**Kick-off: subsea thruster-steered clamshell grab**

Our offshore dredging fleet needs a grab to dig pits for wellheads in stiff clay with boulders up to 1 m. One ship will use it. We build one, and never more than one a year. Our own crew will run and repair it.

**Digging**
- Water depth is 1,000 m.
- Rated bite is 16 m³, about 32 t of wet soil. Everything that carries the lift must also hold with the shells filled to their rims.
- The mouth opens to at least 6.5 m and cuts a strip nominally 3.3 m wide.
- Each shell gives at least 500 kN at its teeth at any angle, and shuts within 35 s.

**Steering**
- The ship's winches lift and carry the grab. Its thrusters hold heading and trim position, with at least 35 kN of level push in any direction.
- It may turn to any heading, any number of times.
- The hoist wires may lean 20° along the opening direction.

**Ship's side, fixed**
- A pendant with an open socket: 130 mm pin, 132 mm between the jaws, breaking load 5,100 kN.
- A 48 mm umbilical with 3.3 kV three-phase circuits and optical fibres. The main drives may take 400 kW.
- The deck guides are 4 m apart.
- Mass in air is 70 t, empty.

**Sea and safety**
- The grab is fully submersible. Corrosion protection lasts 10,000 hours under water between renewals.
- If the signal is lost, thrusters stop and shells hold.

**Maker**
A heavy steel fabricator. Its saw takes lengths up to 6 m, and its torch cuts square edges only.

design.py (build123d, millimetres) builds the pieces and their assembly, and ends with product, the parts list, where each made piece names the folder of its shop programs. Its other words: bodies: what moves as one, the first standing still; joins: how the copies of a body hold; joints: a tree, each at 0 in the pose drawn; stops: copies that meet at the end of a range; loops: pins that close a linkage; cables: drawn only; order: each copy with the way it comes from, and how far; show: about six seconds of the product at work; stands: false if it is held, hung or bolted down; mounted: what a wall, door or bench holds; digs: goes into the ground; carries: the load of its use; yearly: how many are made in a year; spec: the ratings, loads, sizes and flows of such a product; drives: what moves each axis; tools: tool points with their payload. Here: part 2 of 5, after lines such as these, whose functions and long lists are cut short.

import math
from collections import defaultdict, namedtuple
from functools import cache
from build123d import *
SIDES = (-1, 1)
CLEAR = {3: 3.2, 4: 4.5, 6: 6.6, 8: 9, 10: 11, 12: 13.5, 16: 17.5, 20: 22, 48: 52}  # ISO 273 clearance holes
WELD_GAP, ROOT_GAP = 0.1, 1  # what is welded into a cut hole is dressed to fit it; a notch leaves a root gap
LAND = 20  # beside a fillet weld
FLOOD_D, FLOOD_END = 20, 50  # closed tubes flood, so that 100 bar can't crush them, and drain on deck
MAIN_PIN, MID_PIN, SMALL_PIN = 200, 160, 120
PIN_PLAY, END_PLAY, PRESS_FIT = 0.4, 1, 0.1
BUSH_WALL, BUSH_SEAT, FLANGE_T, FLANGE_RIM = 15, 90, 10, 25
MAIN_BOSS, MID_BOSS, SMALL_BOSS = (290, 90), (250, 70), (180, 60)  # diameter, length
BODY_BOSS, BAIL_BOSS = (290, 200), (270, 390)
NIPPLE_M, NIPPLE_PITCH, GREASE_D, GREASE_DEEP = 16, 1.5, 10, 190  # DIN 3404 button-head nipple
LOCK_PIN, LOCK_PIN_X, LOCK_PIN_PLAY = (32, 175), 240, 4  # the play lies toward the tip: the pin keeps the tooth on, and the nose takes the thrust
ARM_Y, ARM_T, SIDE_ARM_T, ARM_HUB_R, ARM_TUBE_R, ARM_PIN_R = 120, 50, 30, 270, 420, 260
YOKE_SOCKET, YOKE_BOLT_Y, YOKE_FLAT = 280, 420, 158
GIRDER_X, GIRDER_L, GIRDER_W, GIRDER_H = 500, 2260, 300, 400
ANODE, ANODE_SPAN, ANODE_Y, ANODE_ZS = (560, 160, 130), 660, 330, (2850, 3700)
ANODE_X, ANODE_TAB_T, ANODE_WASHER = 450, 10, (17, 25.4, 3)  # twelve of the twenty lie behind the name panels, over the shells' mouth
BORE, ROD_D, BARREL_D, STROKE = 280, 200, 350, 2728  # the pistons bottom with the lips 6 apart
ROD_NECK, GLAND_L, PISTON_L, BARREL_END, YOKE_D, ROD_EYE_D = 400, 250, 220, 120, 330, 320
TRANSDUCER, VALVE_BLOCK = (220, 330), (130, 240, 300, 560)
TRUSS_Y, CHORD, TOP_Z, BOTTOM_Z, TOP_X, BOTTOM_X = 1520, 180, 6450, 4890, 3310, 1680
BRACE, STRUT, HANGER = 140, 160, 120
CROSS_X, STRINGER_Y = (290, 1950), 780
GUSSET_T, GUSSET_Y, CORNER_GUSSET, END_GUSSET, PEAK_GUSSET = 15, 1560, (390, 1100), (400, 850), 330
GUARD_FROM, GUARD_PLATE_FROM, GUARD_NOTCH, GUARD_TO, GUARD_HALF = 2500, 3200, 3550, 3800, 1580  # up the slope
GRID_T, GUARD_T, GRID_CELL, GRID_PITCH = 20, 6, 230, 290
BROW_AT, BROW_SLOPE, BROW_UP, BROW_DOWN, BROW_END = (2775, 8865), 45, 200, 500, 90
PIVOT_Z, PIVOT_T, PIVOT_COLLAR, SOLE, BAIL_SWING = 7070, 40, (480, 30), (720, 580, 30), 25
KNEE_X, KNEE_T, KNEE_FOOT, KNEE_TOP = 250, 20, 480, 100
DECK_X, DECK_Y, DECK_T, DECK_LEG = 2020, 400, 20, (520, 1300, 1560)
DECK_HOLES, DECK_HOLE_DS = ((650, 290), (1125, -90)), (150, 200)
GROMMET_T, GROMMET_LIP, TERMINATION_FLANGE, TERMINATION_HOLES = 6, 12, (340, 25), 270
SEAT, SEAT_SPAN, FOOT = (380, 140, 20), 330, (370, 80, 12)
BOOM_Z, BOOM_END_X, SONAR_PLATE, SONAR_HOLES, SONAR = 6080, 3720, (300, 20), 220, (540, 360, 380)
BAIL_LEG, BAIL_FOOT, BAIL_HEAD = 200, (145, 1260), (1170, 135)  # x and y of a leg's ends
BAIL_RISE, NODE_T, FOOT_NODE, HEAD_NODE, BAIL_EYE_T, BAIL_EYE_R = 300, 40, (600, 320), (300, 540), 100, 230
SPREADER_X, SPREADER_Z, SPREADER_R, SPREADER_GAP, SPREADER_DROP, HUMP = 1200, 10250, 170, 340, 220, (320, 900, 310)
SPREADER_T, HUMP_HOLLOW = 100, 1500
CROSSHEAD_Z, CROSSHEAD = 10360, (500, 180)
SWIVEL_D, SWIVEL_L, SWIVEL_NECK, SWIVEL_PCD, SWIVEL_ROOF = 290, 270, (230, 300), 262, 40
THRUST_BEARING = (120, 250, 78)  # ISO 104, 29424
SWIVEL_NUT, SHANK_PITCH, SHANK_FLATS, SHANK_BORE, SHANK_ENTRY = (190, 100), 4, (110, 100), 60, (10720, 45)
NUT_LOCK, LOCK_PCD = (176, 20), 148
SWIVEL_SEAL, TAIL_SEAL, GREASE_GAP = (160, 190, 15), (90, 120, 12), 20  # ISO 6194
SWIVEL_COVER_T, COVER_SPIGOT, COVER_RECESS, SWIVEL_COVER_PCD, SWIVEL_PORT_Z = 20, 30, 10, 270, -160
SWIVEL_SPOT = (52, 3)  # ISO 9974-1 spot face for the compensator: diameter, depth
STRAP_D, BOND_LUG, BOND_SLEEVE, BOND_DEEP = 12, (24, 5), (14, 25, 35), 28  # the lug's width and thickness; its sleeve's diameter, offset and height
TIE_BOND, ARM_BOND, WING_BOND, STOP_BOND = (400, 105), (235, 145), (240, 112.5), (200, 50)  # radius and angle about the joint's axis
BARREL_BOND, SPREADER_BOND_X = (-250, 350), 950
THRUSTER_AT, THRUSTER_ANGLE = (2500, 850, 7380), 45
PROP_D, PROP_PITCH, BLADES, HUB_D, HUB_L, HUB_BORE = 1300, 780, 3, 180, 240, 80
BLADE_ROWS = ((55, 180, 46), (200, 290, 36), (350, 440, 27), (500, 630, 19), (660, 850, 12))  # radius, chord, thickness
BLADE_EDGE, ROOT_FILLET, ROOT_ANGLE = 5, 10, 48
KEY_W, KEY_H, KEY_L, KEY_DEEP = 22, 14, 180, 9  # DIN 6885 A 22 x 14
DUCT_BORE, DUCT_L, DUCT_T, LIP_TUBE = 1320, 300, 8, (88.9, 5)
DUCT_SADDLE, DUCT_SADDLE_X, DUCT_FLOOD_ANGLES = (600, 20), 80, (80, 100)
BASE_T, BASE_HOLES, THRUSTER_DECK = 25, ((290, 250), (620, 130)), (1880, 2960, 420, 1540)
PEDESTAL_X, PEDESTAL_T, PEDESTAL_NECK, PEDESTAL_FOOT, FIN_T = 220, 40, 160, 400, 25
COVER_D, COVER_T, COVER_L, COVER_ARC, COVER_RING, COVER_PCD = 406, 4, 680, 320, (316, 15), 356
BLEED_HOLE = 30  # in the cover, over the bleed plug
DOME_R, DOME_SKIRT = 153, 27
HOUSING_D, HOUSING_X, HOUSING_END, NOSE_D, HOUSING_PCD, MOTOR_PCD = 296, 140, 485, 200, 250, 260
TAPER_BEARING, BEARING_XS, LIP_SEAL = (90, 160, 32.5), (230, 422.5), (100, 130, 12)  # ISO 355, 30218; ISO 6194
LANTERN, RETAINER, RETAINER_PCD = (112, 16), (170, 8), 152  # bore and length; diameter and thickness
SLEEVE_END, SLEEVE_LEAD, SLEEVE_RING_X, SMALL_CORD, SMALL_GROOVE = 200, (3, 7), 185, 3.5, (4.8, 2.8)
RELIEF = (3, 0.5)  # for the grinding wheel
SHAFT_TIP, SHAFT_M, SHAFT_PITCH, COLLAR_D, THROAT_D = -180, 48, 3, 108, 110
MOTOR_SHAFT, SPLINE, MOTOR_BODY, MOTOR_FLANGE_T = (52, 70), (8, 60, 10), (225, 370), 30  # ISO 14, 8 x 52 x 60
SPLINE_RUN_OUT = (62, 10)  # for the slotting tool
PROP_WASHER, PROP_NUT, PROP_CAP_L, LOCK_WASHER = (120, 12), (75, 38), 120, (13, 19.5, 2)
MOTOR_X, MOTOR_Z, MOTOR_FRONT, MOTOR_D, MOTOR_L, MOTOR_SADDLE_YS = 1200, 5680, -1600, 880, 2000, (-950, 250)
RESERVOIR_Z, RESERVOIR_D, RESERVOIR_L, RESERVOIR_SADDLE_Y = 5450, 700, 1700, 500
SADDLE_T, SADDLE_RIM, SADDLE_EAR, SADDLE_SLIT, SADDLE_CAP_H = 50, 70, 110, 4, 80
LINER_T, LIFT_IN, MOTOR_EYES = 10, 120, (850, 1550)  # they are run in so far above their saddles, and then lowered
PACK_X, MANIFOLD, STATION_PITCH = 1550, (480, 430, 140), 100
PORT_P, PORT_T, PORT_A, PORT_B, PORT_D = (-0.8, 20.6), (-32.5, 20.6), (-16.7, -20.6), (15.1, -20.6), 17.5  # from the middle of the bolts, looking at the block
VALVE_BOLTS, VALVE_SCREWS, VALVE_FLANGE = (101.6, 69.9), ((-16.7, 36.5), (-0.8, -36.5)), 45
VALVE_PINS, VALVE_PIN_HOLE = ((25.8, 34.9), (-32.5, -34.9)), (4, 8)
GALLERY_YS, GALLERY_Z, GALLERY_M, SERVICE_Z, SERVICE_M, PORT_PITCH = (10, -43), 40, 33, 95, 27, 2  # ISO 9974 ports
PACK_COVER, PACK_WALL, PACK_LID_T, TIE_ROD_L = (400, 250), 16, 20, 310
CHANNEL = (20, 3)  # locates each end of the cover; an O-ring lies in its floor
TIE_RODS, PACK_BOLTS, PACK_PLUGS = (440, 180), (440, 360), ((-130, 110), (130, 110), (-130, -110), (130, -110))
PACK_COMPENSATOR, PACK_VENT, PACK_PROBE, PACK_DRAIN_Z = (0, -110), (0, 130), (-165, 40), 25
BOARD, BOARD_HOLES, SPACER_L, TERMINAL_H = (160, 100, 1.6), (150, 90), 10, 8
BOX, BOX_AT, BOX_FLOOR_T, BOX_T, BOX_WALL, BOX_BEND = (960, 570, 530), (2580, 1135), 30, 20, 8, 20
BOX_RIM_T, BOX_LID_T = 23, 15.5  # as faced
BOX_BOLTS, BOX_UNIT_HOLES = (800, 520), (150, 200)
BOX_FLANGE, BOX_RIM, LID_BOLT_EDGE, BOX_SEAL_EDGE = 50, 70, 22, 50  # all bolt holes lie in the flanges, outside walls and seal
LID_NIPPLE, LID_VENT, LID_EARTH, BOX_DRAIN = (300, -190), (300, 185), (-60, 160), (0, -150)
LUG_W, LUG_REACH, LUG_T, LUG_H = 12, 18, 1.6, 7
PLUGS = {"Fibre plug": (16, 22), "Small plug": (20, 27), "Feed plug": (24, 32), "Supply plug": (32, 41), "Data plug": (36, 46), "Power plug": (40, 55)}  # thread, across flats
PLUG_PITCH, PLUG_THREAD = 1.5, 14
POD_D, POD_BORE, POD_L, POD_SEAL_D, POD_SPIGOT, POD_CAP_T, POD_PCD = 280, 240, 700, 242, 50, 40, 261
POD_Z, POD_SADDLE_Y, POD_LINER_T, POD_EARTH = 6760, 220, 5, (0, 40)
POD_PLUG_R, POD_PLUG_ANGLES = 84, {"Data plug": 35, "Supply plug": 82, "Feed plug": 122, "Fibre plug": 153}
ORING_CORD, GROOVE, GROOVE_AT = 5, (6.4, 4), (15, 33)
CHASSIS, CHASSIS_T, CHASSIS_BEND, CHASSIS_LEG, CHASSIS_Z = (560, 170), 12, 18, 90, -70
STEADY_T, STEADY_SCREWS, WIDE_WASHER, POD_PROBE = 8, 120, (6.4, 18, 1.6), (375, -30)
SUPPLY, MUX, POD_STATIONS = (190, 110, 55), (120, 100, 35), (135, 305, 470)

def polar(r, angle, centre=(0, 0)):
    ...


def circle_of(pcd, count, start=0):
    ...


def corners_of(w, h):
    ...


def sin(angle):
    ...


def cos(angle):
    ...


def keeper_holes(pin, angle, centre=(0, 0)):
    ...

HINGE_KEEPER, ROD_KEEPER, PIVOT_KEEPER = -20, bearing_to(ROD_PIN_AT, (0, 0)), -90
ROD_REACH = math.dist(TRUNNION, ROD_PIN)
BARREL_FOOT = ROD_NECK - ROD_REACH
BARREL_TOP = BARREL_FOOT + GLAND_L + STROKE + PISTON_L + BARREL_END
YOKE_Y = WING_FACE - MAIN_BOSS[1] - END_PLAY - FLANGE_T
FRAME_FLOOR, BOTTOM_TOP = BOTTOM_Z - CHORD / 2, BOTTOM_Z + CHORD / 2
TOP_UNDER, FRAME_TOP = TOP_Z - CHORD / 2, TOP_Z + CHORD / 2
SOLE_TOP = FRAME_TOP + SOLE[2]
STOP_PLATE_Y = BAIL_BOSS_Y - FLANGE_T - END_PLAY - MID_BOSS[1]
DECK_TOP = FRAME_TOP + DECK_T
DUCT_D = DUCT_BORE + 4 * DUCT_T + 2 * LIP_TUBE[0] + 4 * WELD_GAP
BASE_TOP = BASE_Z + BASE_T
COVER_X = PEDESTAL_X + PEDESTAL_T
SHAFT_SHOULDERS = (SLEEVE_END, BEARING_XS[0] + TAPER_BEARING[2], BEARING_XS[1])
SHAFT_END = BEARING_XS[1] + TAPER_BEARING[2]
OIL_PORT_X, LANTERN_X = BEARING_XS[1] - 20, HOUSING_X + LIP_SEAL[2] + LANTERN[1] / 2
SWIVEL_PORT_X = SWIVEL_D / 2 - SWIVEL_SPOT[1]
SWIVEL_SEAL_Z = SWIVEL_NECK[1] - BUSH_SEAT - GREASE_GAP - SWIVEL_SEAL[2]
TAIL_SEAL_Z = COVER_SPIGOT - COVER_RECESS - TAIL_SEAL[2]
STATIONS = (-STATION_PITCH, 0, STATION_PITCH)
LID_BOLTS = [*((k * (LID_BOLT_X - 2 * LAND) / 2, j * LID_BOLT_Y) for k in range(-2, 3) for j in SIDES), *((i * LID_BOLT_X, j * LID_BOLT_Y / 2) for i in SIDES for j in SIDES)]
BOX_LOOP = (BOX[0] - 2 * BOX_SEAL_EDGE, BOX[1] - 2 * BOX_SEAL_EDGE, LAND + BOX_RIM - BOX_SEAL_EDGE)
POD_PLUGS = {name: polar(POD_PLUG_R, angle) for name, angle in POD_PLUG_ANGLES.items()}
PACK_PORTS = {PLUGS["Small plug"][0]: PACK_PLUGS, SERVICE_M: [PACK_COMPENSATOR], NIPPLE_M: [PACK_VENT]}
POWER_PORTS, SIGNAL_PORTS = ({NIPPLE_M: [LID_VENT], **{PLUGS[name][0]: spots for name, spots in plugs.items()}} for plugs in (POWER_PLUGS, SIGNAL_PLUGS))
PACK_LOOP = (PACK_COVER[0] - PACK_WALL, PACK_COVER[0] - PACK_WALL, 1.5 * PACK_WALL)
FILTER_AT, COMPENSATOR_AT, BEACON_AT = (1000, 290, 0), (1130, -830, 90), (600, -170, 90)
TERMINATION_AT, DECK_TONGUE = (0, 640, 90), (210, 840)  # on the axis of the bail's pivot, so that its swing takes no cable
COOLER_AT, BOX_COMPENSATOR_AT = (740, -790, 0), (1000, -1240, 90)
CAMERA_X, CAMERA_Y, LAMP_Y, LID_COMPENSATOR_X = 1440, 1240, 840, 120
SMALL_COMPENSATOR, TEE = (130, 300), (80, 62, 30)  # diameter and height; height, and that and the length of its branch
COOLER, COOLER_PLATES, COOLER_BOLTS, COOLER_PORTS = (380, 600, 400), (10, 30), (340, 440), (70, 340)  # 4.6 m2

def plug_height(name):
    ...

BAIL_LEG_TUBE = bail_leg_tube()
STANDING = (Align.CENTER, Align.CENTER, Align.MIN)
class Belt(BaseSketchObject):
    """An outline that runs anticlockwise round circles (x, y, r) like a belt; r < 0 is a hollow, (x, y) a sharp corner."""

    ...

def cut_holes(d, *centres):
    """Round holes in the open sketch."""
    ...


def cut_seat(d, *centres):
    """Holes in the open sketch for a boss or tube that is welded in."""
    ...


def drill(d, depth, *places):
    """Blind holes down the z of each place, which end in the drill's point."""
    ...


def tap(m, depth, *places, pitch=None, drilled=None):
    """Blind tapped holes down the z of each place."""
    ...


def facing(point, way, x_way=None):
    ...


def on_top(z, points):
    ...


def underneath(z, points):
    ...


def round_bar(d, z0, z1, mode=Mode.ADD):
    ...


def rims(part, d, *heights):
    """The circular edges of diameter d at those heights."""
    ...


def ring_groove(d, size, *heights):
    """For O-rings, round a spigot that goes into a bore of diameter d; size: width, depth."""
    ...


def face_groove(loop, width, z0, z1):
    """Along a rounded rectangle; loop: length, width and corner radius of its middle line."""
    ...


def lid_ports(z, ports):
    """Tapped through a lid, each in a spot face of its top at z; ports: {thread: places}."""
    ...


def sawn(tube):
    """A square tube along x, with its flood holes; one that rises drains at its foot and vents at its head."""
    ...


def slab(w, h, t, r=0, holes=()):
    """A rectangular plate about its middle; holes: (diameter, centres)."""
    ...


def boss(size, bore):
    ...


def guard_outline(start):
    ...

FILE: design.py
def make_guard_grid():
    with BuildPart() as piece:
        with BuildSketch():
            guard_outline(GUARD_FROM)
            cells = [(GUARD_FROM + HANGER + GRID_CELL / 2 + row * GRID_PITCH, (column - 4.5) * GRID_PITCH) for row in range(3) for column in range(10)]
            with Locations(*cells):
                RectangleRounded(GRID_CELL, GRID_CELL, LAND, mode=Mode.SUBTRACT)
        extrude(amount=GRID_T)
    return piece.part


def make_guard_plate():
    with BuildPart() as piece:
        with BuildSketch():
            guard_outline(GUARD_PLATE_FROM)
        extrude(amount=GUARD_T)
    return piece.part


def make_brow():
    half = TRUSS_Y - STRUT / 2
    with BuildPart() as piece:
        with BuildSketch():
            Belt((-BROW_END, -half), (BROW_END, -half), (BROW_DOWN, 0), (BROW_END, half), (-BROW_END, half), (-BROW_UP, 0))
        extrude(amount=GUSSET_T)
    return piece.part


def make_sole_plate():
    return slab(*SOLE, r=LAND)


def make_pivot_plate():
    foot, sole = SOLE[0] / 2 - LAND, SOLE_TOP - PIVOT_Z
    with BuildPart() as piece:
        with BuildSketch():
            Belt((-foot, sole), (foot, sole), (700, 270, 100), (0, 110, 300), (-700, 270, 100))
            cut_seat(MID_BOSS[0], (0, 0))
            cut_holes(70, (-470, 250), (470, 250))  # for the shackles of the sea fastening
        extrude(amount=PIVOT_T)
    return piece.part


def make_pivot_collar():
    with BuildPart() as piece:
        with BuildSketch():
            Circle(PIVOT_COLLAR[0] / 2)
            cut_seat(MID_BOSS[0], (0, 0))
            cut_holes(20, *keeper_holes(MID_PIN, PIVOT_KEEPER))
        extrude(amount=PIVOT_COLLAR[1])
    return piece.part


def make_stop_plate():
    """The inner cheek of the bail's pivot; the bail's foot lands on its shoulders"""
    foot, sole = SOLE[0] / 2 - LAND, SOLE_TOP - PIVOT_Z
    shoulder = [polar(reach, -BAIL_SWING, polar(BAIL_RISE, 90 - BAIL_SWING)) for reach in (330, 150)]
    with BuildPart() as piece:
        with BuildSketch():
            Belt((-foot, sole), (foot, sole), *shoulder, *((-x, z) for x, z in shoulder[::-1]))
            cut_seat(MID_BOSS[0], (0, 0))
            cut_holes(12, polar(*STOP_BOND))
        extrude(amount=PIVOT_T)
    return piece.part


def make_pivot_knee():
    """Backs a stop plate, which the bail's slanting legs push inward with 0.22 MN; y = 0 is the pivot's height."""
    floor, face = FRAME_TOP - PIVOT_Z, STOP_PLATE_Y
    with BuildPart() as piece:
        with BuildSketch():
            Belt((face - KNEE_FOOT, floor), (face - 3 * LAND, floor), (face, floor + SOLE[2] + 3 * LAND), (face, KNEE_TOP), (face - 2 * LAND, KNEE_TOP), (face - KNEE_FOOT, floor + LAND))
        extrude(amount=KNEE_T)
    return piece.part


def foot_holes(x=0, y=0, angle=0):
    return [polar(side * SEAT_SPAN / 2, angle, (x, y)) for side in SIDES]


def make_deck():
    half = [(DECK_LEG[0], -DECK_Y), (DECK_LEG[0], -DECK_LEG[2]), (DECK_LEG[1], -DECK_LEG[2]), (DECK_LEG[1], -DECK_Y), (DECK_X, -DECK_Y), (DECK_X, DECK_Y)]
    both = lambda points: [(side * x, side * y) for side in (1, -1) for x, y in points]
    with BuildPart() as piece:
        with BuildSketch():
            Belt(*both(half))
            Rectangle(2 * DECK_TONGUE[0], DECK_TONGUE[1], align=(Align.CENTER, Align.MIN))
            fillet(vertices(), 2 * LAND)
            for d, hole in zip(DECK_HOLE_DS, DECK_HOLES):
                cut_holes(d, *both([hole]))
            cut_holes(16, *both([(PACK_X + x, y) for x, y in corners_of(*PACK_BOLTS)]))
            cut_holes(12, *both([hole for at in (FILTER_AT, COMPENSATOR_AT) for hole in foot_holes(*at)]))
            cut_holes(12, *both([(COOLER_AT[0] + x, COOLER_AT[1] + y) for x, y in corners_of(*COOLER_BOLTS)]))
            cut_holes(12, *((-x, -y) for at in (BOX_COMPENSATOR_AT, BEACON_AT) for x, y in foot_holes(*at)))
            x, y, _ = TERMINATION_AT
            cut_holes(20, *((x + u, y + v) for u, v in corners_of(TERMINATION_HOLES, TERMINATION_HOLES)))
        extrude(amount=DECK_T)
    return piece.part


def make_thruster_deck():
    x0, x1, y0, y1 = THRUSTER_DECK
    holes = [polar(side * y, 90 + 180 - THRUSTER_ANGLE, polar(x, 180 - THRUSTER_ANGLE, THRUSTER_AT)) for x, y in BASE_HOLES for side in SIDES]
    with BuildPart() as piece:
        with BuildSketch():
            Belt((x0, y0), (x1, y0), (x1, y1), (x0, y1))
            fillet(vertices(), 2 * LAND)
            cut_holes(20, *holes)
        extrude(amount=BASE_T)
    return piece.part


def make_box_shelf():
    x0, y0 = CROSS_X[1] - HANGER / 2 - LAND, STRINGER_Y - HANGER / 2 - LAND
    x1, y1 = BOX_AT[0] + BOX[0] / 2 + LAND, BOX_AT[1] + BOX[1] / 2 + LAND
    with BuildPart() as piece:
        with BuildSketch():
            Belt((x0, -y1), (x1, -y1), (x1, -y0), (x0, -y0))
            fillet(vertices(), LAND)
            cut_holes(CLEAR[16], *((BOX_AT[0] + x, y - BOX_AT[1]) for x, y in corners_of(*BOX_BOLTS)))
            cut_holes(3 * LAND, (BOX_AT[0] + BOX_DRAIN[0], BOX_DRAIN[1] - BOX_AT[1]))
        extrude(amount=BOX_T)
    return piece.part


def make_instrument_seat():
    return slab(*SEAT, r=LAND, holes=[(12, foot_holes())])


def make_camera_plate():
    """Laps under a corner of the bottom frame; the camera's axis is at the origin. It is turned over for the other hand."""
    with BuildPart() as piece:
        with BuildSketch():
            with Locations((-SEAT[0] / 2, -SEAT[1] / 2)):
                RectangleRounded(BOTTOM_X - CAMERA_X + SEAT[0] / 2, TRUSS_Y - CAMERA_Y + SEAT[1] / 2, LAND, align=Align.MIN)
            cut_holes(12, *foot_holes())
        extrude(amount=SEAT[2])
    return piece.part


def make_sonar_plate():
    return slab(SONAR_PLATE[0], *SONAR_PLATE, r=LAND, holes=[(CLEAR[16], corners_of(SONAR_HOLES, SONAR_HOLES))])


def saddle_bolts(d):
    return [side * (d / 2 + SADDLE_EAR) for side in SIDES]


def saddle(d, drop, left, right):
    """Cradles a housing of diameter d, whose axis lies drop above its sole."""
    half = d / 2 + SADDLE_EAR + 2 * LAND
    with BuildPart() as piece:
        with BuildSketch():
            Belt((left, -drop), (right, -drop), (half, -SADDLE_CAP_H), (half, -SADDLE_SLIT / 2), (-half, -SADDLE_SLIT / 2), (-half, -SADDLE_CAP_H))
            cut_holes(d, (0, 0))
        extrude(amount=SADDLE_T)
        tap(20, 45, *(facing((x, -SADDLE_SLIT / 2, SADDLE_T / 2), (0, 1, 0)) for x in saddle_bolts(d)))
    return piece.part


def saddle_cap(d):
    half = d / 2 + SADDLE_EAR + 2 * LAND
    with BuildPart() as piece:
        with BuildSketch():
            Circle(d / 2 + SADDLE_RIM)
            Rectangle(2 * half, 2 * SADDLE_CAP_H)
            cut_holes(d, (0, 0))
            split(bisect_by=Plane.ZX.offset(SADDLE_SLIT / 2))
        extrude(amount=SADDLE_T)
        with Locations(*(facing((x, SADDLE_CAP_H, SADDLE_T / 2), (0, 1, 0)) for x in saddle_bolts(d))):
            Hole(CLEAR[20] / 2)
    return piece.part


def make_motor_saddle():
    return saddle(MOTOR_D + 2 * LINER_T, MOTOR_Z - BOTTOM_TOP, GIRDER_X - 2 * LAND - MOTOR_X, BOTTOM_X + 2 * LAND - MOTOR_X)


def make_motor_clamp():
    return saddle_cap(MOTOR_D + 2 * LINER_T)


def make_reservoir_saddle():
    return saddle(RESERVOIR_D + 2 * LINER_T, RESERVOIR_Z - BOTTOM_TOP, -GIRDER_X - 2 * LAND, GIRDER_X + 2 * LAND)


def make_reservoir_clamp():
    return saddle_cap(RESERVOIR_D + 2 * LINER_T)


def make_pod_saddle():
    return saddle(POD_D + 2 * POD_LINER_T, POD_Z - DECK_TOP, -POD_D, POD_D)


def make_pod_clamp():
    return saddle_cap(POD_D + 2 * POD_LINER_T)


# ---------------------------------------------------------------- bail and swivel


def make_bail_leg():
    return sawn(BAIL_LEG_TUBE)


def bail_node(size):
    """One edge is tapped for a bonding strap."""
    with BuildPart() as piece:
        add(slab(*size, NODE_T, r=LAND))
        tap(12, BOND_DEEP, facing((0, size[1] / 2, NODE_T / 2), (0, 1, 0)))
    return piece.part


def make_foot_node():
    return bail_node(FOOT_NODE)


def make_head_node():
    return bail_node(HEAD_NODE)


def make_bail_eye():
    half = FOOT_NODE[0] / 2 - 2 * LAND
    with BuildPart() as piece:
        with BuildSketch():
            Belt((0, 0, BAIL_EYE_R), (half, BAIL_RISE), (-half, BAIL_RISE))
            cut_seat(BAIL_BOSS[0], (0, 0))
        extrude(amount=BAIL_EYE_T)
    return piece.part


def make_spreader_eye():
    half, middle = HEAD_NODE[0] / 2 - LAND, BAIL_HEAD[0] - SPREADER_X
    with BuildPart() as piece:
        with BuildSketch():
            Belt((middle - half, -SPREADER_DROP), (middle + half, -SPREADER_DROP), (0, 0, SPREADER_R - LAND))
            cut_seat(SMALL_BOSS[0], (0, 0))
        extrude(amount=SMALL_BOSS[1])
    return piece.part


def make_spreader_plate():
    """The two plates and the crosshead carry the grab with its shells brim-full, and twice that in a seaway."""
    crown, foot, height = HUMP
    with BuildPart() as piece:
        with BuildSketch():
            Belt((SPREADER_X, 0, SPREADER_R), (foot, SPREADER_R + HUMP_HOLLOW, -HUMP_HOLLOW), *((side * (crown - 100), height - 100, 100) for side in (1, -1)), (-foot, SPREADER_R + HUMP_HOLLOW, -HUMP_HOLLOW), (-SPREADER_X, 0, SPREADER_R))
            for side in SIDES:
                cut_seat(SMALL_BOSS[0], (side * SPREADER_X, 0))
                cut_holes(20, *keeper_holes(SMALL_PIN, 90 + side * 90, (side * SPREADER_X, 0)))
        extrude(amount=SPREADER_T)
        tap(12, BOND_DEEP, *underneath(0, [(side * SPREADER_BOND_X, 0) for side in SIDES]))
    return piece.part


def make_crosshead():
    return slab(CROSSHEAD[0], SPREADER_GAP, CROSSHEAD[1], holes=[(SWIVEL_NECK[0] + 2, [(0, 0)]), (CLEAR[12], circle_of(SWIVEL_PCD, 4, 45))])


def make_swivel_housing():
    """Its shoulder, at z = 0, bears under the crosshead. It is filled with oil while it lies on its side."""
    seat, (neck, top) = SWIVEL_SEAL[1], SWIVEL_NECK
    with BuildPart() as piece:
        round_bar(SWIVEL_D, -SWIVEL_L, 0)
        round_bar(neck, 0, top)
        Hole(seat / 2 - 7)
        round_bar(seat, SWIVEL_SEAL_Z, top, Mode.SUBTRACT)
        round_bar(THRUST_BEARING[1], -SWIVEL_L, -SWIVEL_ROOF, Mode.SUBTRACT)
        chamfer(rims(piece, seat, top), 1)
        chamfer(rims(piece, neck, top) + rims(piece, SWIVEL_D, -SWIVEL_L) + rims(piece, THRUST_BEARING[1], -SWIVEL_L), 2)
        tap(12, 25, *on_top(0, circle_of(SWIVEL_PCD, 4, 45)))
        tap(10, 20, *underneath(-SWIVEL_L, circle_of(SWIVEL_COVER_PCD, 4, 45)))
        # ports for the compensator, the bleed plug and the bush's grease
        cross_bar(SWIVEL_SPOT[0], (SWIVEL_PORT_X, 0, SWIVEL_PORT_Z), (SWIVEL_D, 0, SWIVEL_PORT_Z), Mode.SUBTRACT)
        tap(SERVICE_M, 25, facing((SWIVEL_PORT_X, 0, SWIVEL_PORT_Z), OUT), pitch=PORT_PITCH, drilled=30)
        tap(NIPPLE_M, 15, facing((-SWIVEL_D / 2, 0, SWIVEL_PORT_Z), IN), facing((-neck / 2, 0, top - BUSH_SEAT - GREASE_GAP / 2), IN), pitch=NIPPLE_PITCH, drilled=30)
    return piece.part


def make_swivel_nut():
    d, height = SWIVEL_NUT
    with BuildPart() as piece:
        round_bar(d, 0, height)
        Hole(THRUST_BEARING[0] / 2)
        chamfer(rims(piece, d, 0, height), 2)
        chamfer(rims(piece, THRUST_BEARING[0], 0, height), 1)
        tap(12, 20, *underneath(0, circle_of(LOCK_PCD, 2)))
    return piece.part


def make_nut_lock():
    """Sits on the shank's flats and is bolted to the nut, which is set by eighths of a turn."""
    d, t = NUT_LOCK
    with BuildPart() as piece:
        with BuildSketch():
            Circle(SHANK_FLATS[0] / 2 + PIN_PLAY)
            Rectangle(d, SHANK_FLATS[1] + 2 * PIN_PLAY, mode=Mode.INTERSECT)
        seat = extrude(amount=t, mode=Mode.PRIVATE)
        with BuildSketch():
            Circle(d / 2)
            cut_holes(CLEAR[12], *circle_of(LOCK_PCD, 8))
        extrude(amount=t)
        add(seat, mode=Mode.SUBTRACT)
    return piece.part


def make_swivel_cover():
    """z = 0 lies on the housing's end; the spigot above it carries an O-ring and the tail's seal, and the slip ring is bolted under it."""
    spigot, (tail, seat, _) = THRUST_BEARING[1] - 0.1, TAIL_SEAL
    with BuildPart() as piece:
        round_bar(SWIVEL_D, -SWIVEL_COVER_T, 0)
        round_bar(spigot, 0, COVER_SPIGOT)
        Hole(tail / 2 + 3)
        round_bar(seat, TAIL_SEAL_Z, COVER_SPIGOT, Mode.SUBTRACT)
        round_bar(NUT_LOCK[0], COVER_SPIGOT - COVER_RECESS, COVER_SPIGOT, Mode.SUBTRACT)
        chamfer(rims(piece, spigot, COVER_SPIGOT) + rims(piece, SWIVEL_D, -SWIVEL_COVER_T) + rims(piece, seat, COVER_SPIGOT - COVER_RECESS), 1)
        ring_groove(THRUST_BEARING[1], GROOVE, COVER_SPIGOT / 2)
        for d, start in ((CLEAR[10], 45), (10, 0)):
            with Locations(*on_top(0, circle_of(SWIVEL_COVER_PCD, 4, start))):
                Hole(d / 2)
    return piece.part


# ---------------------------------------------------------------- thrusters; round pieces are built along z


def blade_section(radius, chord, thickness):
    """A lens that works alike both ways, set at the pitch angle of its radius."""
    angle = min(math.degrees(math.atan(PROP_PITCH / (2 * math.pi * radius))), ROOT_ANGLE)
    plane = Plane(origin=(radius, 0, 0), x_dir=(0, cos(angle), sin(angle)), z_dir=(1, 0, 0))
    with BuildSketch(plane) as section:
        with BuildLine():
            for side in SIDES:
                ThreePointArc((-chord / 2, side * BLADE_EDGE / 2), (0, side * thickness / 2), (chord / 2, side * BLADE_EDGE / 2))
                Line((side * chord / 2, -BLADE_EDGE / 2), (side * chord / 2, BLADE_EDGE / 2))
        make_face()
    return section.sketch


@cache
def propeller_casting():
    """Three Kaplan blades on a solid hub."""
    with BuildPart() as blade:
        loft([blade_section(*row) for row in BLADE_ROWS])
        Cylinder(PROP_D / 2, 2 * HUB_L, rotation=(0, 0, 180), mode=Mode.INTERSECT)
    with BuildPart() as piece:
        Cylinder(HUB_D / 2, HUB_L, rotation=(0, 0, 180))
        with PolarLocations(0, BLADES):
            add(blade.part)
        on_hub = lambda point: abs(math.hypot(point.X, point.Y) - HUB_D / 2) < 0.01 and abs(point.Z) < HUB_L / 2 - 1
        fillet([edge for edge in piece.edges() if on_hub(edge @ 0) and on_hub(edge @ 0.5) and on_hub(edge @ 1)], ROOT_FILLET)
    return piece.part


def make_propeller():
    with BuildPart() as piece:
        add(propeller_casting())
        Hole(HUB_BORE / 2)
        Box(HUB_BORE / 2 + KEY_H - KEY_DEEP + 0.4, KEY_W, HUB_L, align=(Align.MIN, Align.CENTER, Align.CENTER), mode=Mode.SUBTRACT)
    return piece.part


def splines(play, z0, z1, mode=Mode.ADD):
    count, d, width = SPLINE
    with BuildSketch(Plane.XY.offset(z0)) as teeth:
        with PolarLocations(0, count):
            Rectangle(d / 2 - 5 * play, width - play, align=(Align.MIN, Align.CENTER))
    extrude(teeth.sketch, amount=z1 - z0, mode=mode)

def make_propeller_shaft():
    journal, seat, socket = TAPER_BEARING[0] + 0.02, HUB_BORE - 0.04, SHAFT_END - MOTOR_SHAFT[1]
    with BuildPart() as piece:
        round_bar(SHAFT_M, SHAFT_TIP, -HUB_L / 2 - 2 * SHAFT_PITCH)
        round_bar(SHAFT_M - 5, -HUB_L / 2 - 2 * SHAFT_PITCH, -HUB_L / 2 + 2)
        round_bar(seat, -HUB_L / 2 + 2, SLEEVE_END)
        round_bar(journal, SLEEVE_END, SHAFT_END)
        round_bar(COLLAR_D, *SHAFT_SHOULDERS[1:])
        with BuildSketch(Plane.XZ):
            for d, z, way in zip((seat, journal, journal), SHAFT_SHOULDERS, (-1, -1, 1)):
                with Locations((d / 2, z + way * RELIEF[0] / 2)):
                    Rectangle(2 * RELIEF[1], RELIEF[0])
        revolve(axis=Axis.Z, mode=Mode.SUBTRACT)
        ring_groove(HUB_BORE, SMALL_GROOVE, SLEEVE_RING_X)
        round_bar(MOTOR_SHAFT[0], socket, SHAFT_END, Mode.SUBTRACT)
        round_bar(SPLINE_RUN_OUT[0], socket - SPLINE_RUN_OUT[1], socket, Mode.SUBTRACT)
        chamfer(rims(piece, SHAFT_M, SHAFT_TIP), 2)
        chamfer(rims(piece, seat, -HUB_L / 2 + 2) + rims(piece, journal, SLEEVE_END, SHAFT_END) + rims(piece, MOTOR_SHAFT[0], SHAFT_END), 1)
        with BuildSketch(Plane.YZ.offset(HUB_BORE / 2 - KEY_DEEP)):
            SlotOverall(KEY_L, KEY_W, rotation=90)
        extrude(amount=KEY_H, mode=Mode.SUBTRACT)
        splines(0, socket, SHAFT_END, Mode.SUBTRACT)
        tap(12, 25, *underneath(SHAFT_TIP, [(0, 0)]))
    return piece.part


def make_seal_sleeve():
    """Hard-chromed; both lip seals run on it. The propeller's nut clamps it against the shaft's shoulder."""
    r, start, (drop, lead) = LIP_SEAL[0] / 2, HUB_L / 2, SLEEVE_LEAD
    with BuildPart() as piece:
        with BuildSketch(Plane.XZ):
            Belt((HUB_BORE / 2, start), (r - drop, start), (r, start + lead), (r, SLEEVE_END), (HUB_BORE / 2, SLEEVE_END))
        revolve(axis=Axis.Z)
        chamfer(rims(piece, HUB_BORE, start, SLEEVE_END), 1)
    return piece.part


def make_lantern_ring():
    """Keeps the two seals apart, and lets the compensator's oil in between them."""
    bore, length = LANTERN
    with BuildPart() as piece:
        round_bar(LIP_SEAL[1] - PIN_PLAY, -length / 2, length / 2)
        Hole(bore / 2)
        ring_groove(LIP_SEAL[1], (length / 2, 3), 0)
        with Locations(*(facing((0, 0, 0), way) for way in (OUT, sideways(1)))):
            Hole(5 / 2)
    return piece.part


def make_seal_retainer():
    d, t = RETAINER
    with BuildPart() as piece:
        with BuildSketch():
            Circle(d / 2)
            cut_holes(LIP_SEAL[0] + 4, (0, 0))
            cut_holes(CLEAR[6], *circle_of(RETAINER_PCD, 4, 45))
        extrude(amount=t)
    return piece.part


def make_propeller_washer():
    return boss(PROP_WASHER, SHAFT_M + 1)


def make_propeller_cap():
    """Fairs the nut; z = 0 lies on the hub."""
    nut_room = -SHAFT_TIP - HUB_L / 2
    with BuildPart() as piece:
        with BuildSketch(Plane.XZ):
            Belt((0, 0), (HUB_D / 2, 0), (HUB_D / 2, 25), (45, PROP_CAP_L), (0, PROP_CAP_L))
        revolve(axis=Axis.Z)
        round_bar(PROP_WASHER[0] + 4, 0, PROP_WASHER[1] + 2, Mode.SUBTRACT)
        round_bar(PROP_NUT[0] + 17, 0, nut_room + 1, Mode.SUBTRACT)
        Hole(CLEAR[12] / 2)
    return piece.part


def make_bearing_housing():
    bore, front = TAPER_BEARING[1], BEARING_XS[0]
    with BuildPart() as piece:
        round_bar(NOSE_D, HOUSING_X, COVER_X)
        round_bar(HOUSING_D, COVER_X, HOUSING_END)
        Hole(THROAT_D / 2)
        round_bar(LIP_SEAL[1], HOUSING_X, HOUSING_X + 2 * LIP_SEAL[2] + LANTERN[1], Mode.SUBTRACT)
        round_bar(bore - 16, front - 15, front, Mode.SUBTRACT)
        round_bar(bore, front, HOUSING_END, Mode.SUBTRACT)
        chamfer(rims(piece, LIP_SEAL[1], HOUSING_X) + rims(piece, bore, HOUSING_END), 1)
        chamfer(rims(piece, NOSE_D, HOUSING_X), 15)
        chamfer(rims(piece, HOUSING_D, HOUSING_END), 2)
        tap(16, 30, *underneath(COVER_X, circle_of(HOUSING_PCD, 4, 45)), *on_top(HOUSING_END, circle_of(MOTOR_PCD, 4, 45)))
        tap(6, 15, *underneath(HOUSING_X, circle_of(RETAINER_PCD, 4, 45)))
        # between the bearings, and between the seals: the compensator's oil enters from below, and the air is bled on top
        for d, z in ((HOUSING_D, OIL_PORT_X), (NOSE_D, LANTERN_X)):
            tap(NIPPLE_M, 15, *(facing((0, side * d / 2, z), (0, side, 0)) for side in SIDES), pitch=NIPPLE_PITCH, drilled=d / 2)
    return piece.part


def rolled(d, t, length, arc=360):
    """A skin of outer diameter d along z; its seam, or its gap, lies on -y."""
    with BuildPart() as piece:
        with BuildSketch(Plane.YZ):
            with Locations((-d / 2, 0)):
                Rectangle(t, length, align=Align.MIN)
        revolve(axis=Axis.Z, revolution_arc=arc)
    with BuildPart() as turned:
        add(piece.part, rotation=(0, 0, (360 - arc) / 2))
    return turned.part


def make_duct_liner():
    return rolled(DUCT_BORE + 2 * DUCT_T, DUCT_T, DUCT_L)


def make_duct_skin():
    with BuildPart() as piece:
        add(rolled(DUCT_D, DUCT_T, DUCT_L))
        with Locations(*(facing((0, 0, DUCT_L / 2), (*polar(1, angle), 0)) for angle in DUCT_FLOOD_ANGLES)):
            Hole(FLOOD_D / 2)
    return piece.part


def make_duct_lip():
    """Half a hoop."""
    with BuildPart() as piece:
        with BuildSketch(Plane.XZ):
            with Locations(((DUCT_BORE + DUCT_D) / 4, 0)):
                Circle(LIP_TUBE[0] / 2)
                Circle(LIP_TUBE[0] / 2 - LIP_TUBE[1], mode=Mode.SUBTRACT)
        revolve(axis=Axis.Z, revolution_arc=180)
        with Locations(*(polar((DUCT_BORE + DUCT_D) / 4, angle) for angle in DUCT_FLOOD_ANGLES)):
            Hole(FLOOD_D / 4)
    return piece.part


def make_duct_saddle():
    with BuildPart() as piece:
        with BuildSketch():
            with Locations((0, BASE_TOP)):
                Rectangle(DUCT_SADDLE[0], DUCT_D / 4, align=(Align.CENTER, Align.MIN))
            cut_holes(DUCT_D + WELD_GAP, (0, 0))
        extrude(amount=DUCT_SADDLE[1])
    return piece.part


def make_thruster_base():
    (x0, y0), (x1, y1) = BASE_HOLES
    half = DUCT_SADDLE[0] / 2 + LAND - 40
    with BuildPart() as piece:
        with BuildSketch():
            Belt((-DUCT_L / 3, -half, 40), (x0, -half, 40), (x1, -y1, 45), (x1, y1, 45), (x0, half, 40), (-DUCT_L / 3, half, 40))
            cut_holes(CLEAR[20], *((x, side * y) for x, y in BASE_HOLES for side in SIDES))
        extrude(amount=BASE_T)
    return piece.part


def make_pedestal():
    neck = [(PEDESTAL_NECK / 2 + 150, BASE_TOP + 220, -150), (PEDESTAL_NECK / 2 + 150, -310, -150)]
    with BuildPart() as piece:
        with BuildSketch():
            Belt((-PEDESTAL_FOOT / 2, BASE_TOP), (PEDESTAL_FOOT / 2, BASE_TOP), *neck, (0, 0, COVER_D / 2), *((-x, y, r) for x, y, r in neck[::-1]))
            cut_holes(NOSE_D + 2, (0, 0))
            cut_holes(CLEAR[16], *circle_of(HOUSING_PCD, 4, 45))
            cut_holes(CLEAR[10], *circle_of(COVER_PCD, 3, 90))
        extrude(amount=PEDESTAL_T)
    return piece.part


def make_pedestal_fin():
    top = -COVER_D / 2 - 2 * LAND
    with BuildPart() as piece:
        with BuildSketch():
            Belt((COVER_X, BASE_TOP), (BASE_HOLES[1][0], BASE_TOP), (COVER_X + 2 * LAND, top), (COVER_X, top))
        extrude(amount=FIN_T)
    return piece.part


def make_motor_cover():
    with BuildPart() as piece:
        add(rolled(COVER_D, COVER_T, COVER_L, COVER_ARC))
        drill(BLEED_HOLE, 2 * COVER_T, facing((0, COVER_D / 2, OIL_PORT_X - COVER_X), (0, 1, 0)))
    return piece.part


def make_cover_ring():
    """Open below like the cover, so that this comes off with the hoses on."""
    with BuildPart() as piece:
        with BuildSketch():
            Circle(COVER_D / 2 - COVER_T - WELD_GAP / 2)
            cut_holes(COVER_RING[0], (0, 0))
            Rectangle(COVER_D * sin(COVER_ARC / 2), COVER_D, align=(Align.CENTER, Align.MAX), mode=Mode.SUBTRACT)
            cut_holes(10, *circle_of(COVER_PCD, 3, 90))
        extrude(amount=COVER_RING[1])
    return piece.part


def make_cover_dome():
    """The crown lies on z = 0."""
    knuckle, height = (COVER_D / 2 - DOME_R, DOME_R), DOME_R + DOME_SKIRT
    with BuildPart() as piece:
        with BuildSketch(Plane.XZ):
            Belt((0, 0), (*knuckle, DOME_R), (COVER_D / 2, height), (COVER_D / 2 - COVER_T, height), (*knuckle, COVER_T - DOME_R), (0, COVER_T))
        revolve(axis=Axis.Z)
    return piece.part


# ---------------------------------------------------------------- valve packs, junction boxes and pod


def at_station(x, point):
    """A point of the valve's face on the manifold; the spools lie across the block."""
    return (x - point[1], point[0])


def cover_seat(z, way):
    """The channel and the O-ring's groove, which go that way from the face at z."""
    for width, depth in (CHANNEL, (GROOVE[0], CHANNEL[1] + GROOVE[1])):
        face_groove(PACK_LOOP, width, *sorted((z, z + way * depth)))


def make_manifold():
    length, width, height = MANIFOLD
    with BuildPart() as piece:
        Box(length, width, height, align=STANDING)
        for y in GALLERY_YS:
            tap(GALLERY_M, 22, facing((-length / 2, y, GALLERY_Z), (-1, 0, 0)), pitch=PORT_PITCH, drilled=length / 2 + at_station(STATION_PITCH, PORT_P)[0] + PORT_D / 2)
        for x in STATIONS:
            drill(PORT_D, height - GALLERY_Z, *on_top(height, [at_station(x, port) for port in (PORT_P, PORT_T)]))
            for side, port in zip(SIDES, (PORT_A, PORT_B)):
                px, py = at_station(x, port)
                drill(PORT_D, height - SERVICE_Z, Pos(px, py, height))
                tap(SERVICE_M, 20, facing((px, side * width / 2, SERVICE_Z), (0, side, 0)), pitch=PORT_PITCH, drilled=width / 2 - abs(py))
            tap(10, 18, *on_top(height, [at_station(x, hole) for hole in corners_of(*VALVE_BOLTS)]))
            tap(6, 13, *on_top(height, [at_station(x, hole) for hole in VALVE_SCREWS]))
            drill(*VALVE_PIN_HOLE, *on_top(height, [at_station(x, hole) for hole in VALVE_PINS]))
        cover_seat(height, -1)
        tap(6, 12, Pos(*PACK_PROBE, height))
        tap(12, 25, *on_top(height, corners_of(*TIE_RODS)))
        with Locations(*on_top(height, corners_of(*PACK_BOLTS))):
            Hole(CLEAR[16] / 2)
    return piece.part


def make_pack_cover():
    size, height = PACK_COVER
    with BuildPart() as piece:
        with BuildSketch():
            RectangleRounded(size, size, 2 * PACK_WALL)
            RectangleRounded(size - 2 * PACK_WALL, size - 2 * PACK_WALL, PACK_WALL, mode=Mode.SUBTRACT)
        extrude(amount=height)
        tap(NIPPLE_M, 12, facing((size / 2, 0, PACK_DRAIN_Z), OUT), pitch=NIPPLE_PITCH, drilled=2 * PACK_WALL)
    return piece.part


def make_pack_lid():
    with BuildPart() as piece:
        with BuildSketch():
            Rectangle(*MANIFOLD[:2])
            with Locations(*corners_of(*MANIFOLD[:2])):  # lets the key reach the block's screws
                RectangleRounded(MANIFOLD[0] - PACK_COVER[0] - PACK_WALL, 130, 15, mode=Mode.SUBTRACT)
            cut_holes(CLEAR[12], *corners_of(*TIE_RODS))
        extrude(amount=PACK_LID_T)
        lid_ports(PACK_LID_T, PACK_PORTS)
        cover_seat(0, 1)
        tap(3, 7, *underneath(0, corners_of(*BOARD_HOLES)))
    return piece.part


def make_driver_board():
    return slab(*BOARD, holes=[(CLEAR[3], corners_of(*BOARD_HOLES))])


def make_controller_board():
    return slab(*BOARD, holes=[(CLEAR[3], corners_of(*BOARD_HOLES))])


def box_unit_holes(side):
    """Where the transformer (1) and the terminal block (-1) are screwed down."""
    return [(side * BOX[0] / 4 + x, y) for x, y in corners_of(*BOX_UNIT_HOLES)]


def make_box_floor():
    with BuildPart() as piece:
        with BuildSketch():
            RectangleRounded(*BOX[:2], 2 * LAND)
            cut_holes(16, *corners_of(*BOX_BOLTS))
        extrude(amount=BOX_FLOOR_T)
        tap(NIPPLE_M, 15, *underneath(0, [BOX_DRAIN]), pitch=NIPPLE_PITCH, drilled=BOX_FLOOR_T + 1)
        tap(6, 14, Pos(0, 0, BOX_FLOOR_T))  # earth
        tap(10, 18, *on_top(BOX_FLOOR_T, box_unit_holes(-1) + box_unit_holes(1)))
    return piece.part


def make_box_wall():
    """Half of the box's walls, bent to a U."""
    x, y, r = BOX[0] / 2 - BOX_FLANGE, BOX[1] / 2 - BOX_FLANGE, BOX_BEND + BOX_WALL
    with BuildPart() as piece:
        with BuildSketch():
            Belt((x, 0), (x - r, y - r, r), (r - x, y - r, r), (-x, 0), (BOX_WALL - x, 0), (r - x, y - r, -BOX_BEND), (x - r, y - r, -BOX_BEND), (x - BOX_WALL, 0))
        extrude(amount=BOX[2])
    return piece.part


def make_box_rim():
    """Faced and grooved for an O-ring once the box is welded; the lid is bolted hard down on it."""
    with BuildPart() as piece:
        with BuildSketch():
            RectangleRounded(*BOX[:2], 2 * LAND)
            RectangleRounded(BOX[0] - 2 * BOX_RIM, BOX[1] - 2 * BOX_RIM, LAND, mode=Mode.SUBTRACT)
            cut_holes(10, *LID_BOLTS)
        extrude(amount=BOX_RIM_T)
        face_groove(BOX_LOOP, GROOVE[0], BOX_RIM_T - GROOVE[1], BOX_RIM_T)
    return piece.part


def box_lid(ports):
    with BuildPart() as piece:
        add(slab(*BOX[:2], BOX_LID_T, 2 * LAND, [(CLEAR[10], LID_BOLTS), (NIPPLE_M, [LID_NIPPLE])]))
        lid_ports(BOX_LID_T, ports)
    return piece.part


def make_power_lid():
    with BuildPart() as piece:
        add(box_lid(POWER_PORTS))
        tap(6, 8, *underneath(0, [LID_EARTH]))
    return piece.part


def make_signal_lid():
    return box_lid(SIGNAL_PORTS)


def make_pod_tube():
    """70 MPa in the wall at 100 bar."""
    with BuildPart() as piece:
        round_bar(POD_D, 0, POD_L)
        Hole(POD_BORE / 2)
        round_bar(POD_SEAL_D, 0, POD_SPIGOT + 5, Mode.SUBTRACT)
        round_bar(POD_SEAL_D, POD_L - POD_SPIGOT - 5, POD_L, Mode.SUBTRACT)
        chamfer(rims(piece, POD_SEAL_D, 0, POD_L), 1.5)
        tap(8, 20, *underneath(0, circle_of(POD_PCD, 4, 45)), *on_top(POD_L, circle_of(POD_PCD, 4, 45)))
    return piece.part


def chassis_screws():
    return [(k * CHASSIS[1] / 3, CHASSIS_Z + CHASSIS_LEG * 2 / 3) for k in (-1, 0, 1)]


def pod_cap():
    """z = 0 lies on the tube's end; the spigot, with two O-rings, is above. Two of its screws jack it out, in the tapped holes of its flange."""
    spigot = POD_SEAL_D - 0.1
    with BuildPart() as piece:
        round_bar(POD_D, -POD_CAP_T, 0)
        round_bar(spigot, 0, POD_SPIGOT)
        chamfer(rims(piece, spigot, POD_SPIGOT) + rims(piece, POD_D, -POD_CAP_T), 2)
        ring_groove(POD_SEAL_D, GROOVE, *GROOVE_AT)
        for d, spots in ((CLEAR[8], circle_of(POD_PCD, 4, 45)), (8, circle_of(POD_PCD, 2))):
            with Locations(*on_top(0, spots)):
                Hole(d / 2)
    return piece.part


def cap_port(m, spot):
    tap(m, 20, *underneath(-POD_CAP_T, [spot]), pitch=PLUG_PITCH, drilled=2 * POD_SPIGOT)


def make_pod_cap():
    with BuildPart() as piece:
        add(pod_cap())
        cap_port(NIPPLE_M, (0, POD_PLUG_R))  # vent
    return piece.part


def make_connector_cap():
    with BuildPart() as piece:
        add(pod_cap())
        for name, spot in POD_PLUGS.items():
            cap_port(PLUGS[name][0], spot)
        tap(8, 22, *on_top(POD_SPIGOT, chassis_screws()))
        tap(6, 16, Pos(*POD_EARTH, POD_SPIGOT))
    return piece.part


def unit_screws(size, station):
    return [(station + side * (size[0] / 2 - 15), 0) for side in SIDES]


def make_pod_chassis():
    """A shelf along x. Its leg, at x = 0, is screwed to the cap and gives the supply's 65 W to the sea, at 30 K."""
    length, width = CHASSIS
    r = CHASSIS_BEND + CHASSIS_T
    with BuildPart() as piece:
        with BuildSketch(Plane.XZ):
            Belt((length, 0), (length, CHASSIS_T), (r, r, -CHASSIS_BEND), (CHASSIS_T, CHASSIS_LEG), (0, CHASSIS_LEG), (r, r, r))
        extrude(amount=width / 2, both=True)
        with Locations(*(facing((0, y, z - CHASSIS_Z), (1, 0, 0)) for y, z in chassis_screws())):
            Hole(CLEAR[8] / 2)
        with Locations(*unit_screws(SUPPLY, POD_STATIONS[0]), *unit_screws(MUX, POD_STATIONS[1])):
            Hole(CLEAR[4] / 2)
        with Locations(POD_PROBE):
            Hole(6 / 2)
        tap(3, 7, *on_top(CHASSIS_T, [(POD_STATIONS[2] + x, y) for x, y in corners_of(*BOARD_HOLES)]))
        tap(6, 14, *(facing((length, side * STEADY_SCREWS / 2, CHASSIS_T / 2), OUT) for side in SIDES))
    return piece.part


def steady_screws():
    return [(side * STEADY_SCREWS / 2, CHASSIS_Z + CHASSIS_T / 2) for side in SIDES]


def make_chassis_steady():
    """Carries the shelf's far end in the tube's bore."""
    with BuildPart() as piece:
        with BuildSketch():
            Circle(POD_BORE / 2 - 0.5)
            cut_holes(POD_BORE / 2, (0, LAND))
            cut_holes(CLEAR[6], *steady_screws())
        extrude(amount=STEADY_T)
    return piece.part


# ---------------------------------------------------------------- bought parts


def hexagon(across_flats, z0, z1, mode=Mode.ADD):
    with BuildSketch(Plane.XY.offset(z0)) as flats:
        RegularPolygon(across_flats / 2, 6, major_radius=False)
    extrude(flats.sketch, amount=z1 - z0, mode=mode)


def block(x0, x1, y0, y1, z0, z1, mode=Mode.ADD):
    with Locations((x0, y0, z0)):
        Box(x1 - x0, y1 - y0, z1 - z0, align=Align.MIN, mode=mode)


def cross_bar(d, start, end, mode=Mode.ADD):
    run = Vector(end) - Vector(start)
    with Locations(facing(start, run)):
        Cylinder(d / 2, run.length, align=STANDING, mode=mode)


HEX_HEADS = {10: (16, 6.4), 12: (18, 7.5), 16: (24, 10), 20: (30, 12.5), 48: (75, 30)}  # ISO 4017
CAP_HEADS = {3: (5.5, 2.5), 4: (7, 3), 6: (10, 5), 8: (13, 6), 10: (16, 8), 12: (18, 10), 16: (24, 14), 20: (30, 17)}  # ISO 4762
NUTS = {12: (18, 10.8, 3.6), SHAFT_M: (*PROP_NUT, 0)}  # across flats, height, and that of the nylon ring


def make_bolt(m, length):
    with BuildPart() as piece:
        round_bar(m, -length, 0)
        hexagon(HEX_HEADS[m][0], 0, HEX_HEADS[m][1])
    return piece.part


def make_screw(m, length):
    with BuildPart() as piece:
        round_bar(m, -length, 0)
        round_bar(CAP_HEADS[m][0], 0, m)
        hexagon(CAP_HEADS[m][1], 0.45 * m, m, Mode.SUBTRACT)
    return piece.part


def make_nut(m):
    with BuildPart() as piece:
        across_flats, height, ring = NUTS[m]
        hexagon(across_flats, 0, height)
        round_bar(across_flats - 1, 0, height + ring)
        Hole(m / 2)
    return piece.part


def make_stud(m, length):
    with BuildPart() as piece:
        round_bar(m, -length, 0)
    return piece.part


def make_bleed_plug():
    with BuildPart() as piece:
        round_bar(NIPPLE_M, -10, 0)
        hexagon(8, -5, 0, Mode.SUBTRACT)
    return piece.part


def make_earth_lug():
    with BuildPart() as piece:
        round_bar(LUG_W, 0, LUG_T)
        block(0, LUG_REACH, -LUG_H / 2, LUG_H / 2, 0, LUG_T)
        block(LUG_REACH - 5, LUG_REACH + 5, -LUG_H / 2, LUG_H / 2, 0, LUG_H)
        Hole(CLEAR[6] / 2)
    return piece.part


def make_bonding_lug():
    """Its sleeve stands square to the seat, so that the strap leaves along the joint's axis."""
    (width, t), (d, reach, height) = BOND_LUG, BOND_SLEEVE
    with BuildPart() as piece:
        with BuildSketch():
            Belt((0, 0, width / 2), (reach, 0, d / 2 + 1))
            cut_holes(CLEAR[12], (0, 0))
        extrude(amount=t)
        cross_bar(d, (reach, 0, t), (reach, 0, height))
    return piece.part


def make_grommet(hole):
    with BuildPart() as piece:
        round_bar(hole, 0, DECK_T)
        for z in (-GROMMET_T, DECK_T):
            round_bar(hole + 2 * GROMMET_LIP, z, z + GROMMET_T)
        Hole(hole / 2 - GROMMET_T)
    return piece.part


def make_fitting(m, thread, across_flats, body_d, height, bore=0):
    """A nipple, adaptor or connector: thread below z = 0, hexagon and body above."""
    with BuildPart() as piece:
        round_bar(m, -thread, 0)
        hexagon(across_flats, 0, height / 3)
        round_bar(body_d, height / 3, height)
        if bore:
            Hole(bore / 2)
    return piece.part


def make_plug(name):
    m, across_flats = PLUGS[name]
    return make_fitting(m, PLUG_THREAD, across_flats, across_flats - 2, plug_height(name))


def make_oil_tee():
    """Its branch points along x."""
    with BuildPart() as piece:
        round_bar(NIPPLE_M, -12, 0)
        hexagon(22, 0, 10)
        round_bar(18, 10, TEE[0])
        cross_bar(16, (0, 0, TEE[1]), (TEE[2], 0, TEE[1]))
    return piece.part


def make_small_compensator():
    d, height = SMALL_COMPENSATOR
    with BuildPart() as piece:
        round_bar(SERVICE_M, -16, 0)
        hexagon(41, 0, 30)
        round_bar(d, 30, height)
        fillet(rims(piece, d, 30, height), 15)
    return piece.part


def make_board_spacer():
    with BuildPart() as piece:
        round_bar(3, -5, 0)
        hexagon(5.5, 0, SPACER_L)
        round_bar(3, SPACER_L - 6, SPACER_L, Mode.SUBTRACT)
    return piece.part


def make_ring(bore, d, height, corner=0):
    with BuildPart() as piece:
        round_bar(d, 0, height)
        Hole(bore / 2)
        if corner:
            fillet(rims(piece, d, height), corner)
    return piece.part


def make_liner(d, t):
    """A little tight on its housing, and a little thicker than its saddle leaves room for."""
    return make_ring(d - 0.6, d + 2 * t + 1, SADDLE_T)


def make_shaft_seal(shaft, seat, width):
    return make_ring(shaft, seat + PRESS_FIT, width)


def taper_ring(edge, gap):
    """One ring of a taper roller bearing, from its cylindrical edge to the raceway; the wide end lies on z = 0."""
    bore, d, width = TAPER_BEARING
    with BuildPart() as piece:
        with BuildSketch(Plane.XZ):
            corners = [(edge / 2, 0), (d / 2 - 6 + gap, 0), (d / 2 - 15 + gap, width), (edge / 2, width)]
            Belt(*(corners if edge == bore else corners[::-1]))
        revolve(axis=Axis.Z)
    return piece.part


def make_bearing_cone():
    return taper_ring(TAPER_BEARING[0], 0)


def make_bearing_cup():
    return taper_ring(TAPER_BEARING[1], 0.05)


def make_o_ring(bore, cord):
    with BuildPart() as piece:
        Torus((bore + cord) / 2, cord / 2)
    return piece.part


def make_cord_ring(loop):
    """An O-ring as it lies in a face groove: against the outer wall, where the oil presses it."""
    out = GROOVE[0] - ORING_CORD
    w, h, r = loop[0] + out, loop[1] + out, loop[2] + out / 2
    with BuildPart() as piece:
        with BuildLine() as path:
            FilletPolyline(*((i * w / 2, j * h / 2) for i, j in ((1, 1), (-1, 1), (-1, -1), (1, -1))), radius=r, close=True)
        with BuildSketch(Plane.YZ):
            with Locations((h / 2, 0)):
                Circle(ORING_CORD / 2)
        sweep(path=path.line)
    return piece.part


def make_key():
    with BuildPart() as piece:
        with BuildSketch():
            SlotOverall(KEY_L, KEY_W)
        extrude(amount=KEY_H)
        chamfer(piece.edges().group_by(Axis.Z)[0], 0.6)
    return piece.part


def make_tooth_pin():
    d, length = LOCK_PIN
    with BuildPart() as piece:
        round_bar(d, 0, length)
        chamfer(rims(piece, d, 0, length), 3)
    return piece.part


def make_anode():
    length, width, height = ANODE
    with BuildPart() as piece:
        with BuildSketch(Plane.XY.offset(ANODE_TAB_T)):
            RectangleRounded(length, width, LAND)
        extrude(amount=height - ANODE_TAB_T, taper=8)
        with BuildSketch():
            SlotCenterToCenter(ANODE_SPAN, 60)
            cut_holes(CLEAR[16], *((side * ANODE_SPAN / 2, 0) for side in SIDES))
        extrude(amount=ANODE_TAB_T)
    return piece.part


def barrel_bond(side):
    """The seat of a bonding strap, on a flank of the valve block."""
    x, z = BARREL_BOND
    return facing((x, side * VALVE_BLOCK[1] / 2, z), (0, side, 0), (0, 0, -1))


def make_cylinder_barrel():
    """z = 0 is the trunnion's axis, which lies along y."""
    with BuildPart() as piece:
        round_bar(BARREL_D, BARREL_FOOT, BARREL_TOP)
        round_bar(BARREL_D + 60, BARREL_FOOT, BARREL_FOOT + GLAND_L)
        round_bar(BARREL_D + 120, -YOKE_D / 2 - LAND, YOKE_D / 2 + LAND)
        cross_bar(YOKE_D, (0, -YOKE_Y, 0), (0, YOKE_Y, 0))
        block(-BARREL_D / 2 - VALVE_BLOCK[0], 0, -VALVE_BLOCK[1] / 2, VALVE_BLOCK[1] / 2, *VALVE_BLOCK[2:])  # load-holding and relief valves
        for y, z in ((-45, BARREL_FOOT + GLAND_L), (45, BARREL_TOP - BARREL_END)):  # pipes to both ends
            cross_bar(50, (BARREL_D / 2, y, 0), (BARREL_D / 2, y, z))
        round_bar(TRANSDUCER[0], BARREL_TOP, BARREL_TOP + TRANSDUCER[1])  # housing of the stroke transducer
        round_bar(BORE, BARREL_FOOT + GLAND_L, BARREL_TOP - BARREL_END, Mode.SUBTRACT)
        round_bar(ROD_D + 0.4, BARREL_FOOT, 0, Mode.SUBTRACT)
        for side in SIDES:
            cross_bar(MAIN_PIN, (0, side * YOKE_Y, 0), (0, side * (YOKE_Y - YOKE_SOCKET), 0), Mode.SUBTRACT)
            for d, x in ((CLEAR[20], 0), (48, YOKE_FLAT)):
                cross_bar(d, (x, side * YOKE_BOLT_Y, 0), (YOKE_D / 2, side * YOKE_BOLT_Y, 0), Mode.SUBTRACT)
            tap(12, BOND_DEEP, barrel_bond(side))
    return piece.part


def make_cylinder_rod():
    """z = 0 is the eye's axis; the eye holds a spherical plain bearing."""
    crown = ROD_REACH + BARREL_TOP - BARREL_END
    eye_y = ARM_Y + ARM_T - MID_BOSS[1] - END_PLAY
    with BuildPart() as piece:
        round_bar(ROD_D - 20, 0, ROD_NECK - 60)
        round_bar(ROD_D, ROD_NECK - 60, crown)
        round_bar(BORE - 0.4, crown - PISTON_L, crown)
        cross_bar(ROD_EYE_D, (0, -eye_y, 0), (0, eye_y, 0))
        cross_bar(MID_PIN, (0, -eye_y, 0), (0, eye_y, 0), Mode.SUBTRACT)
    return piece.part
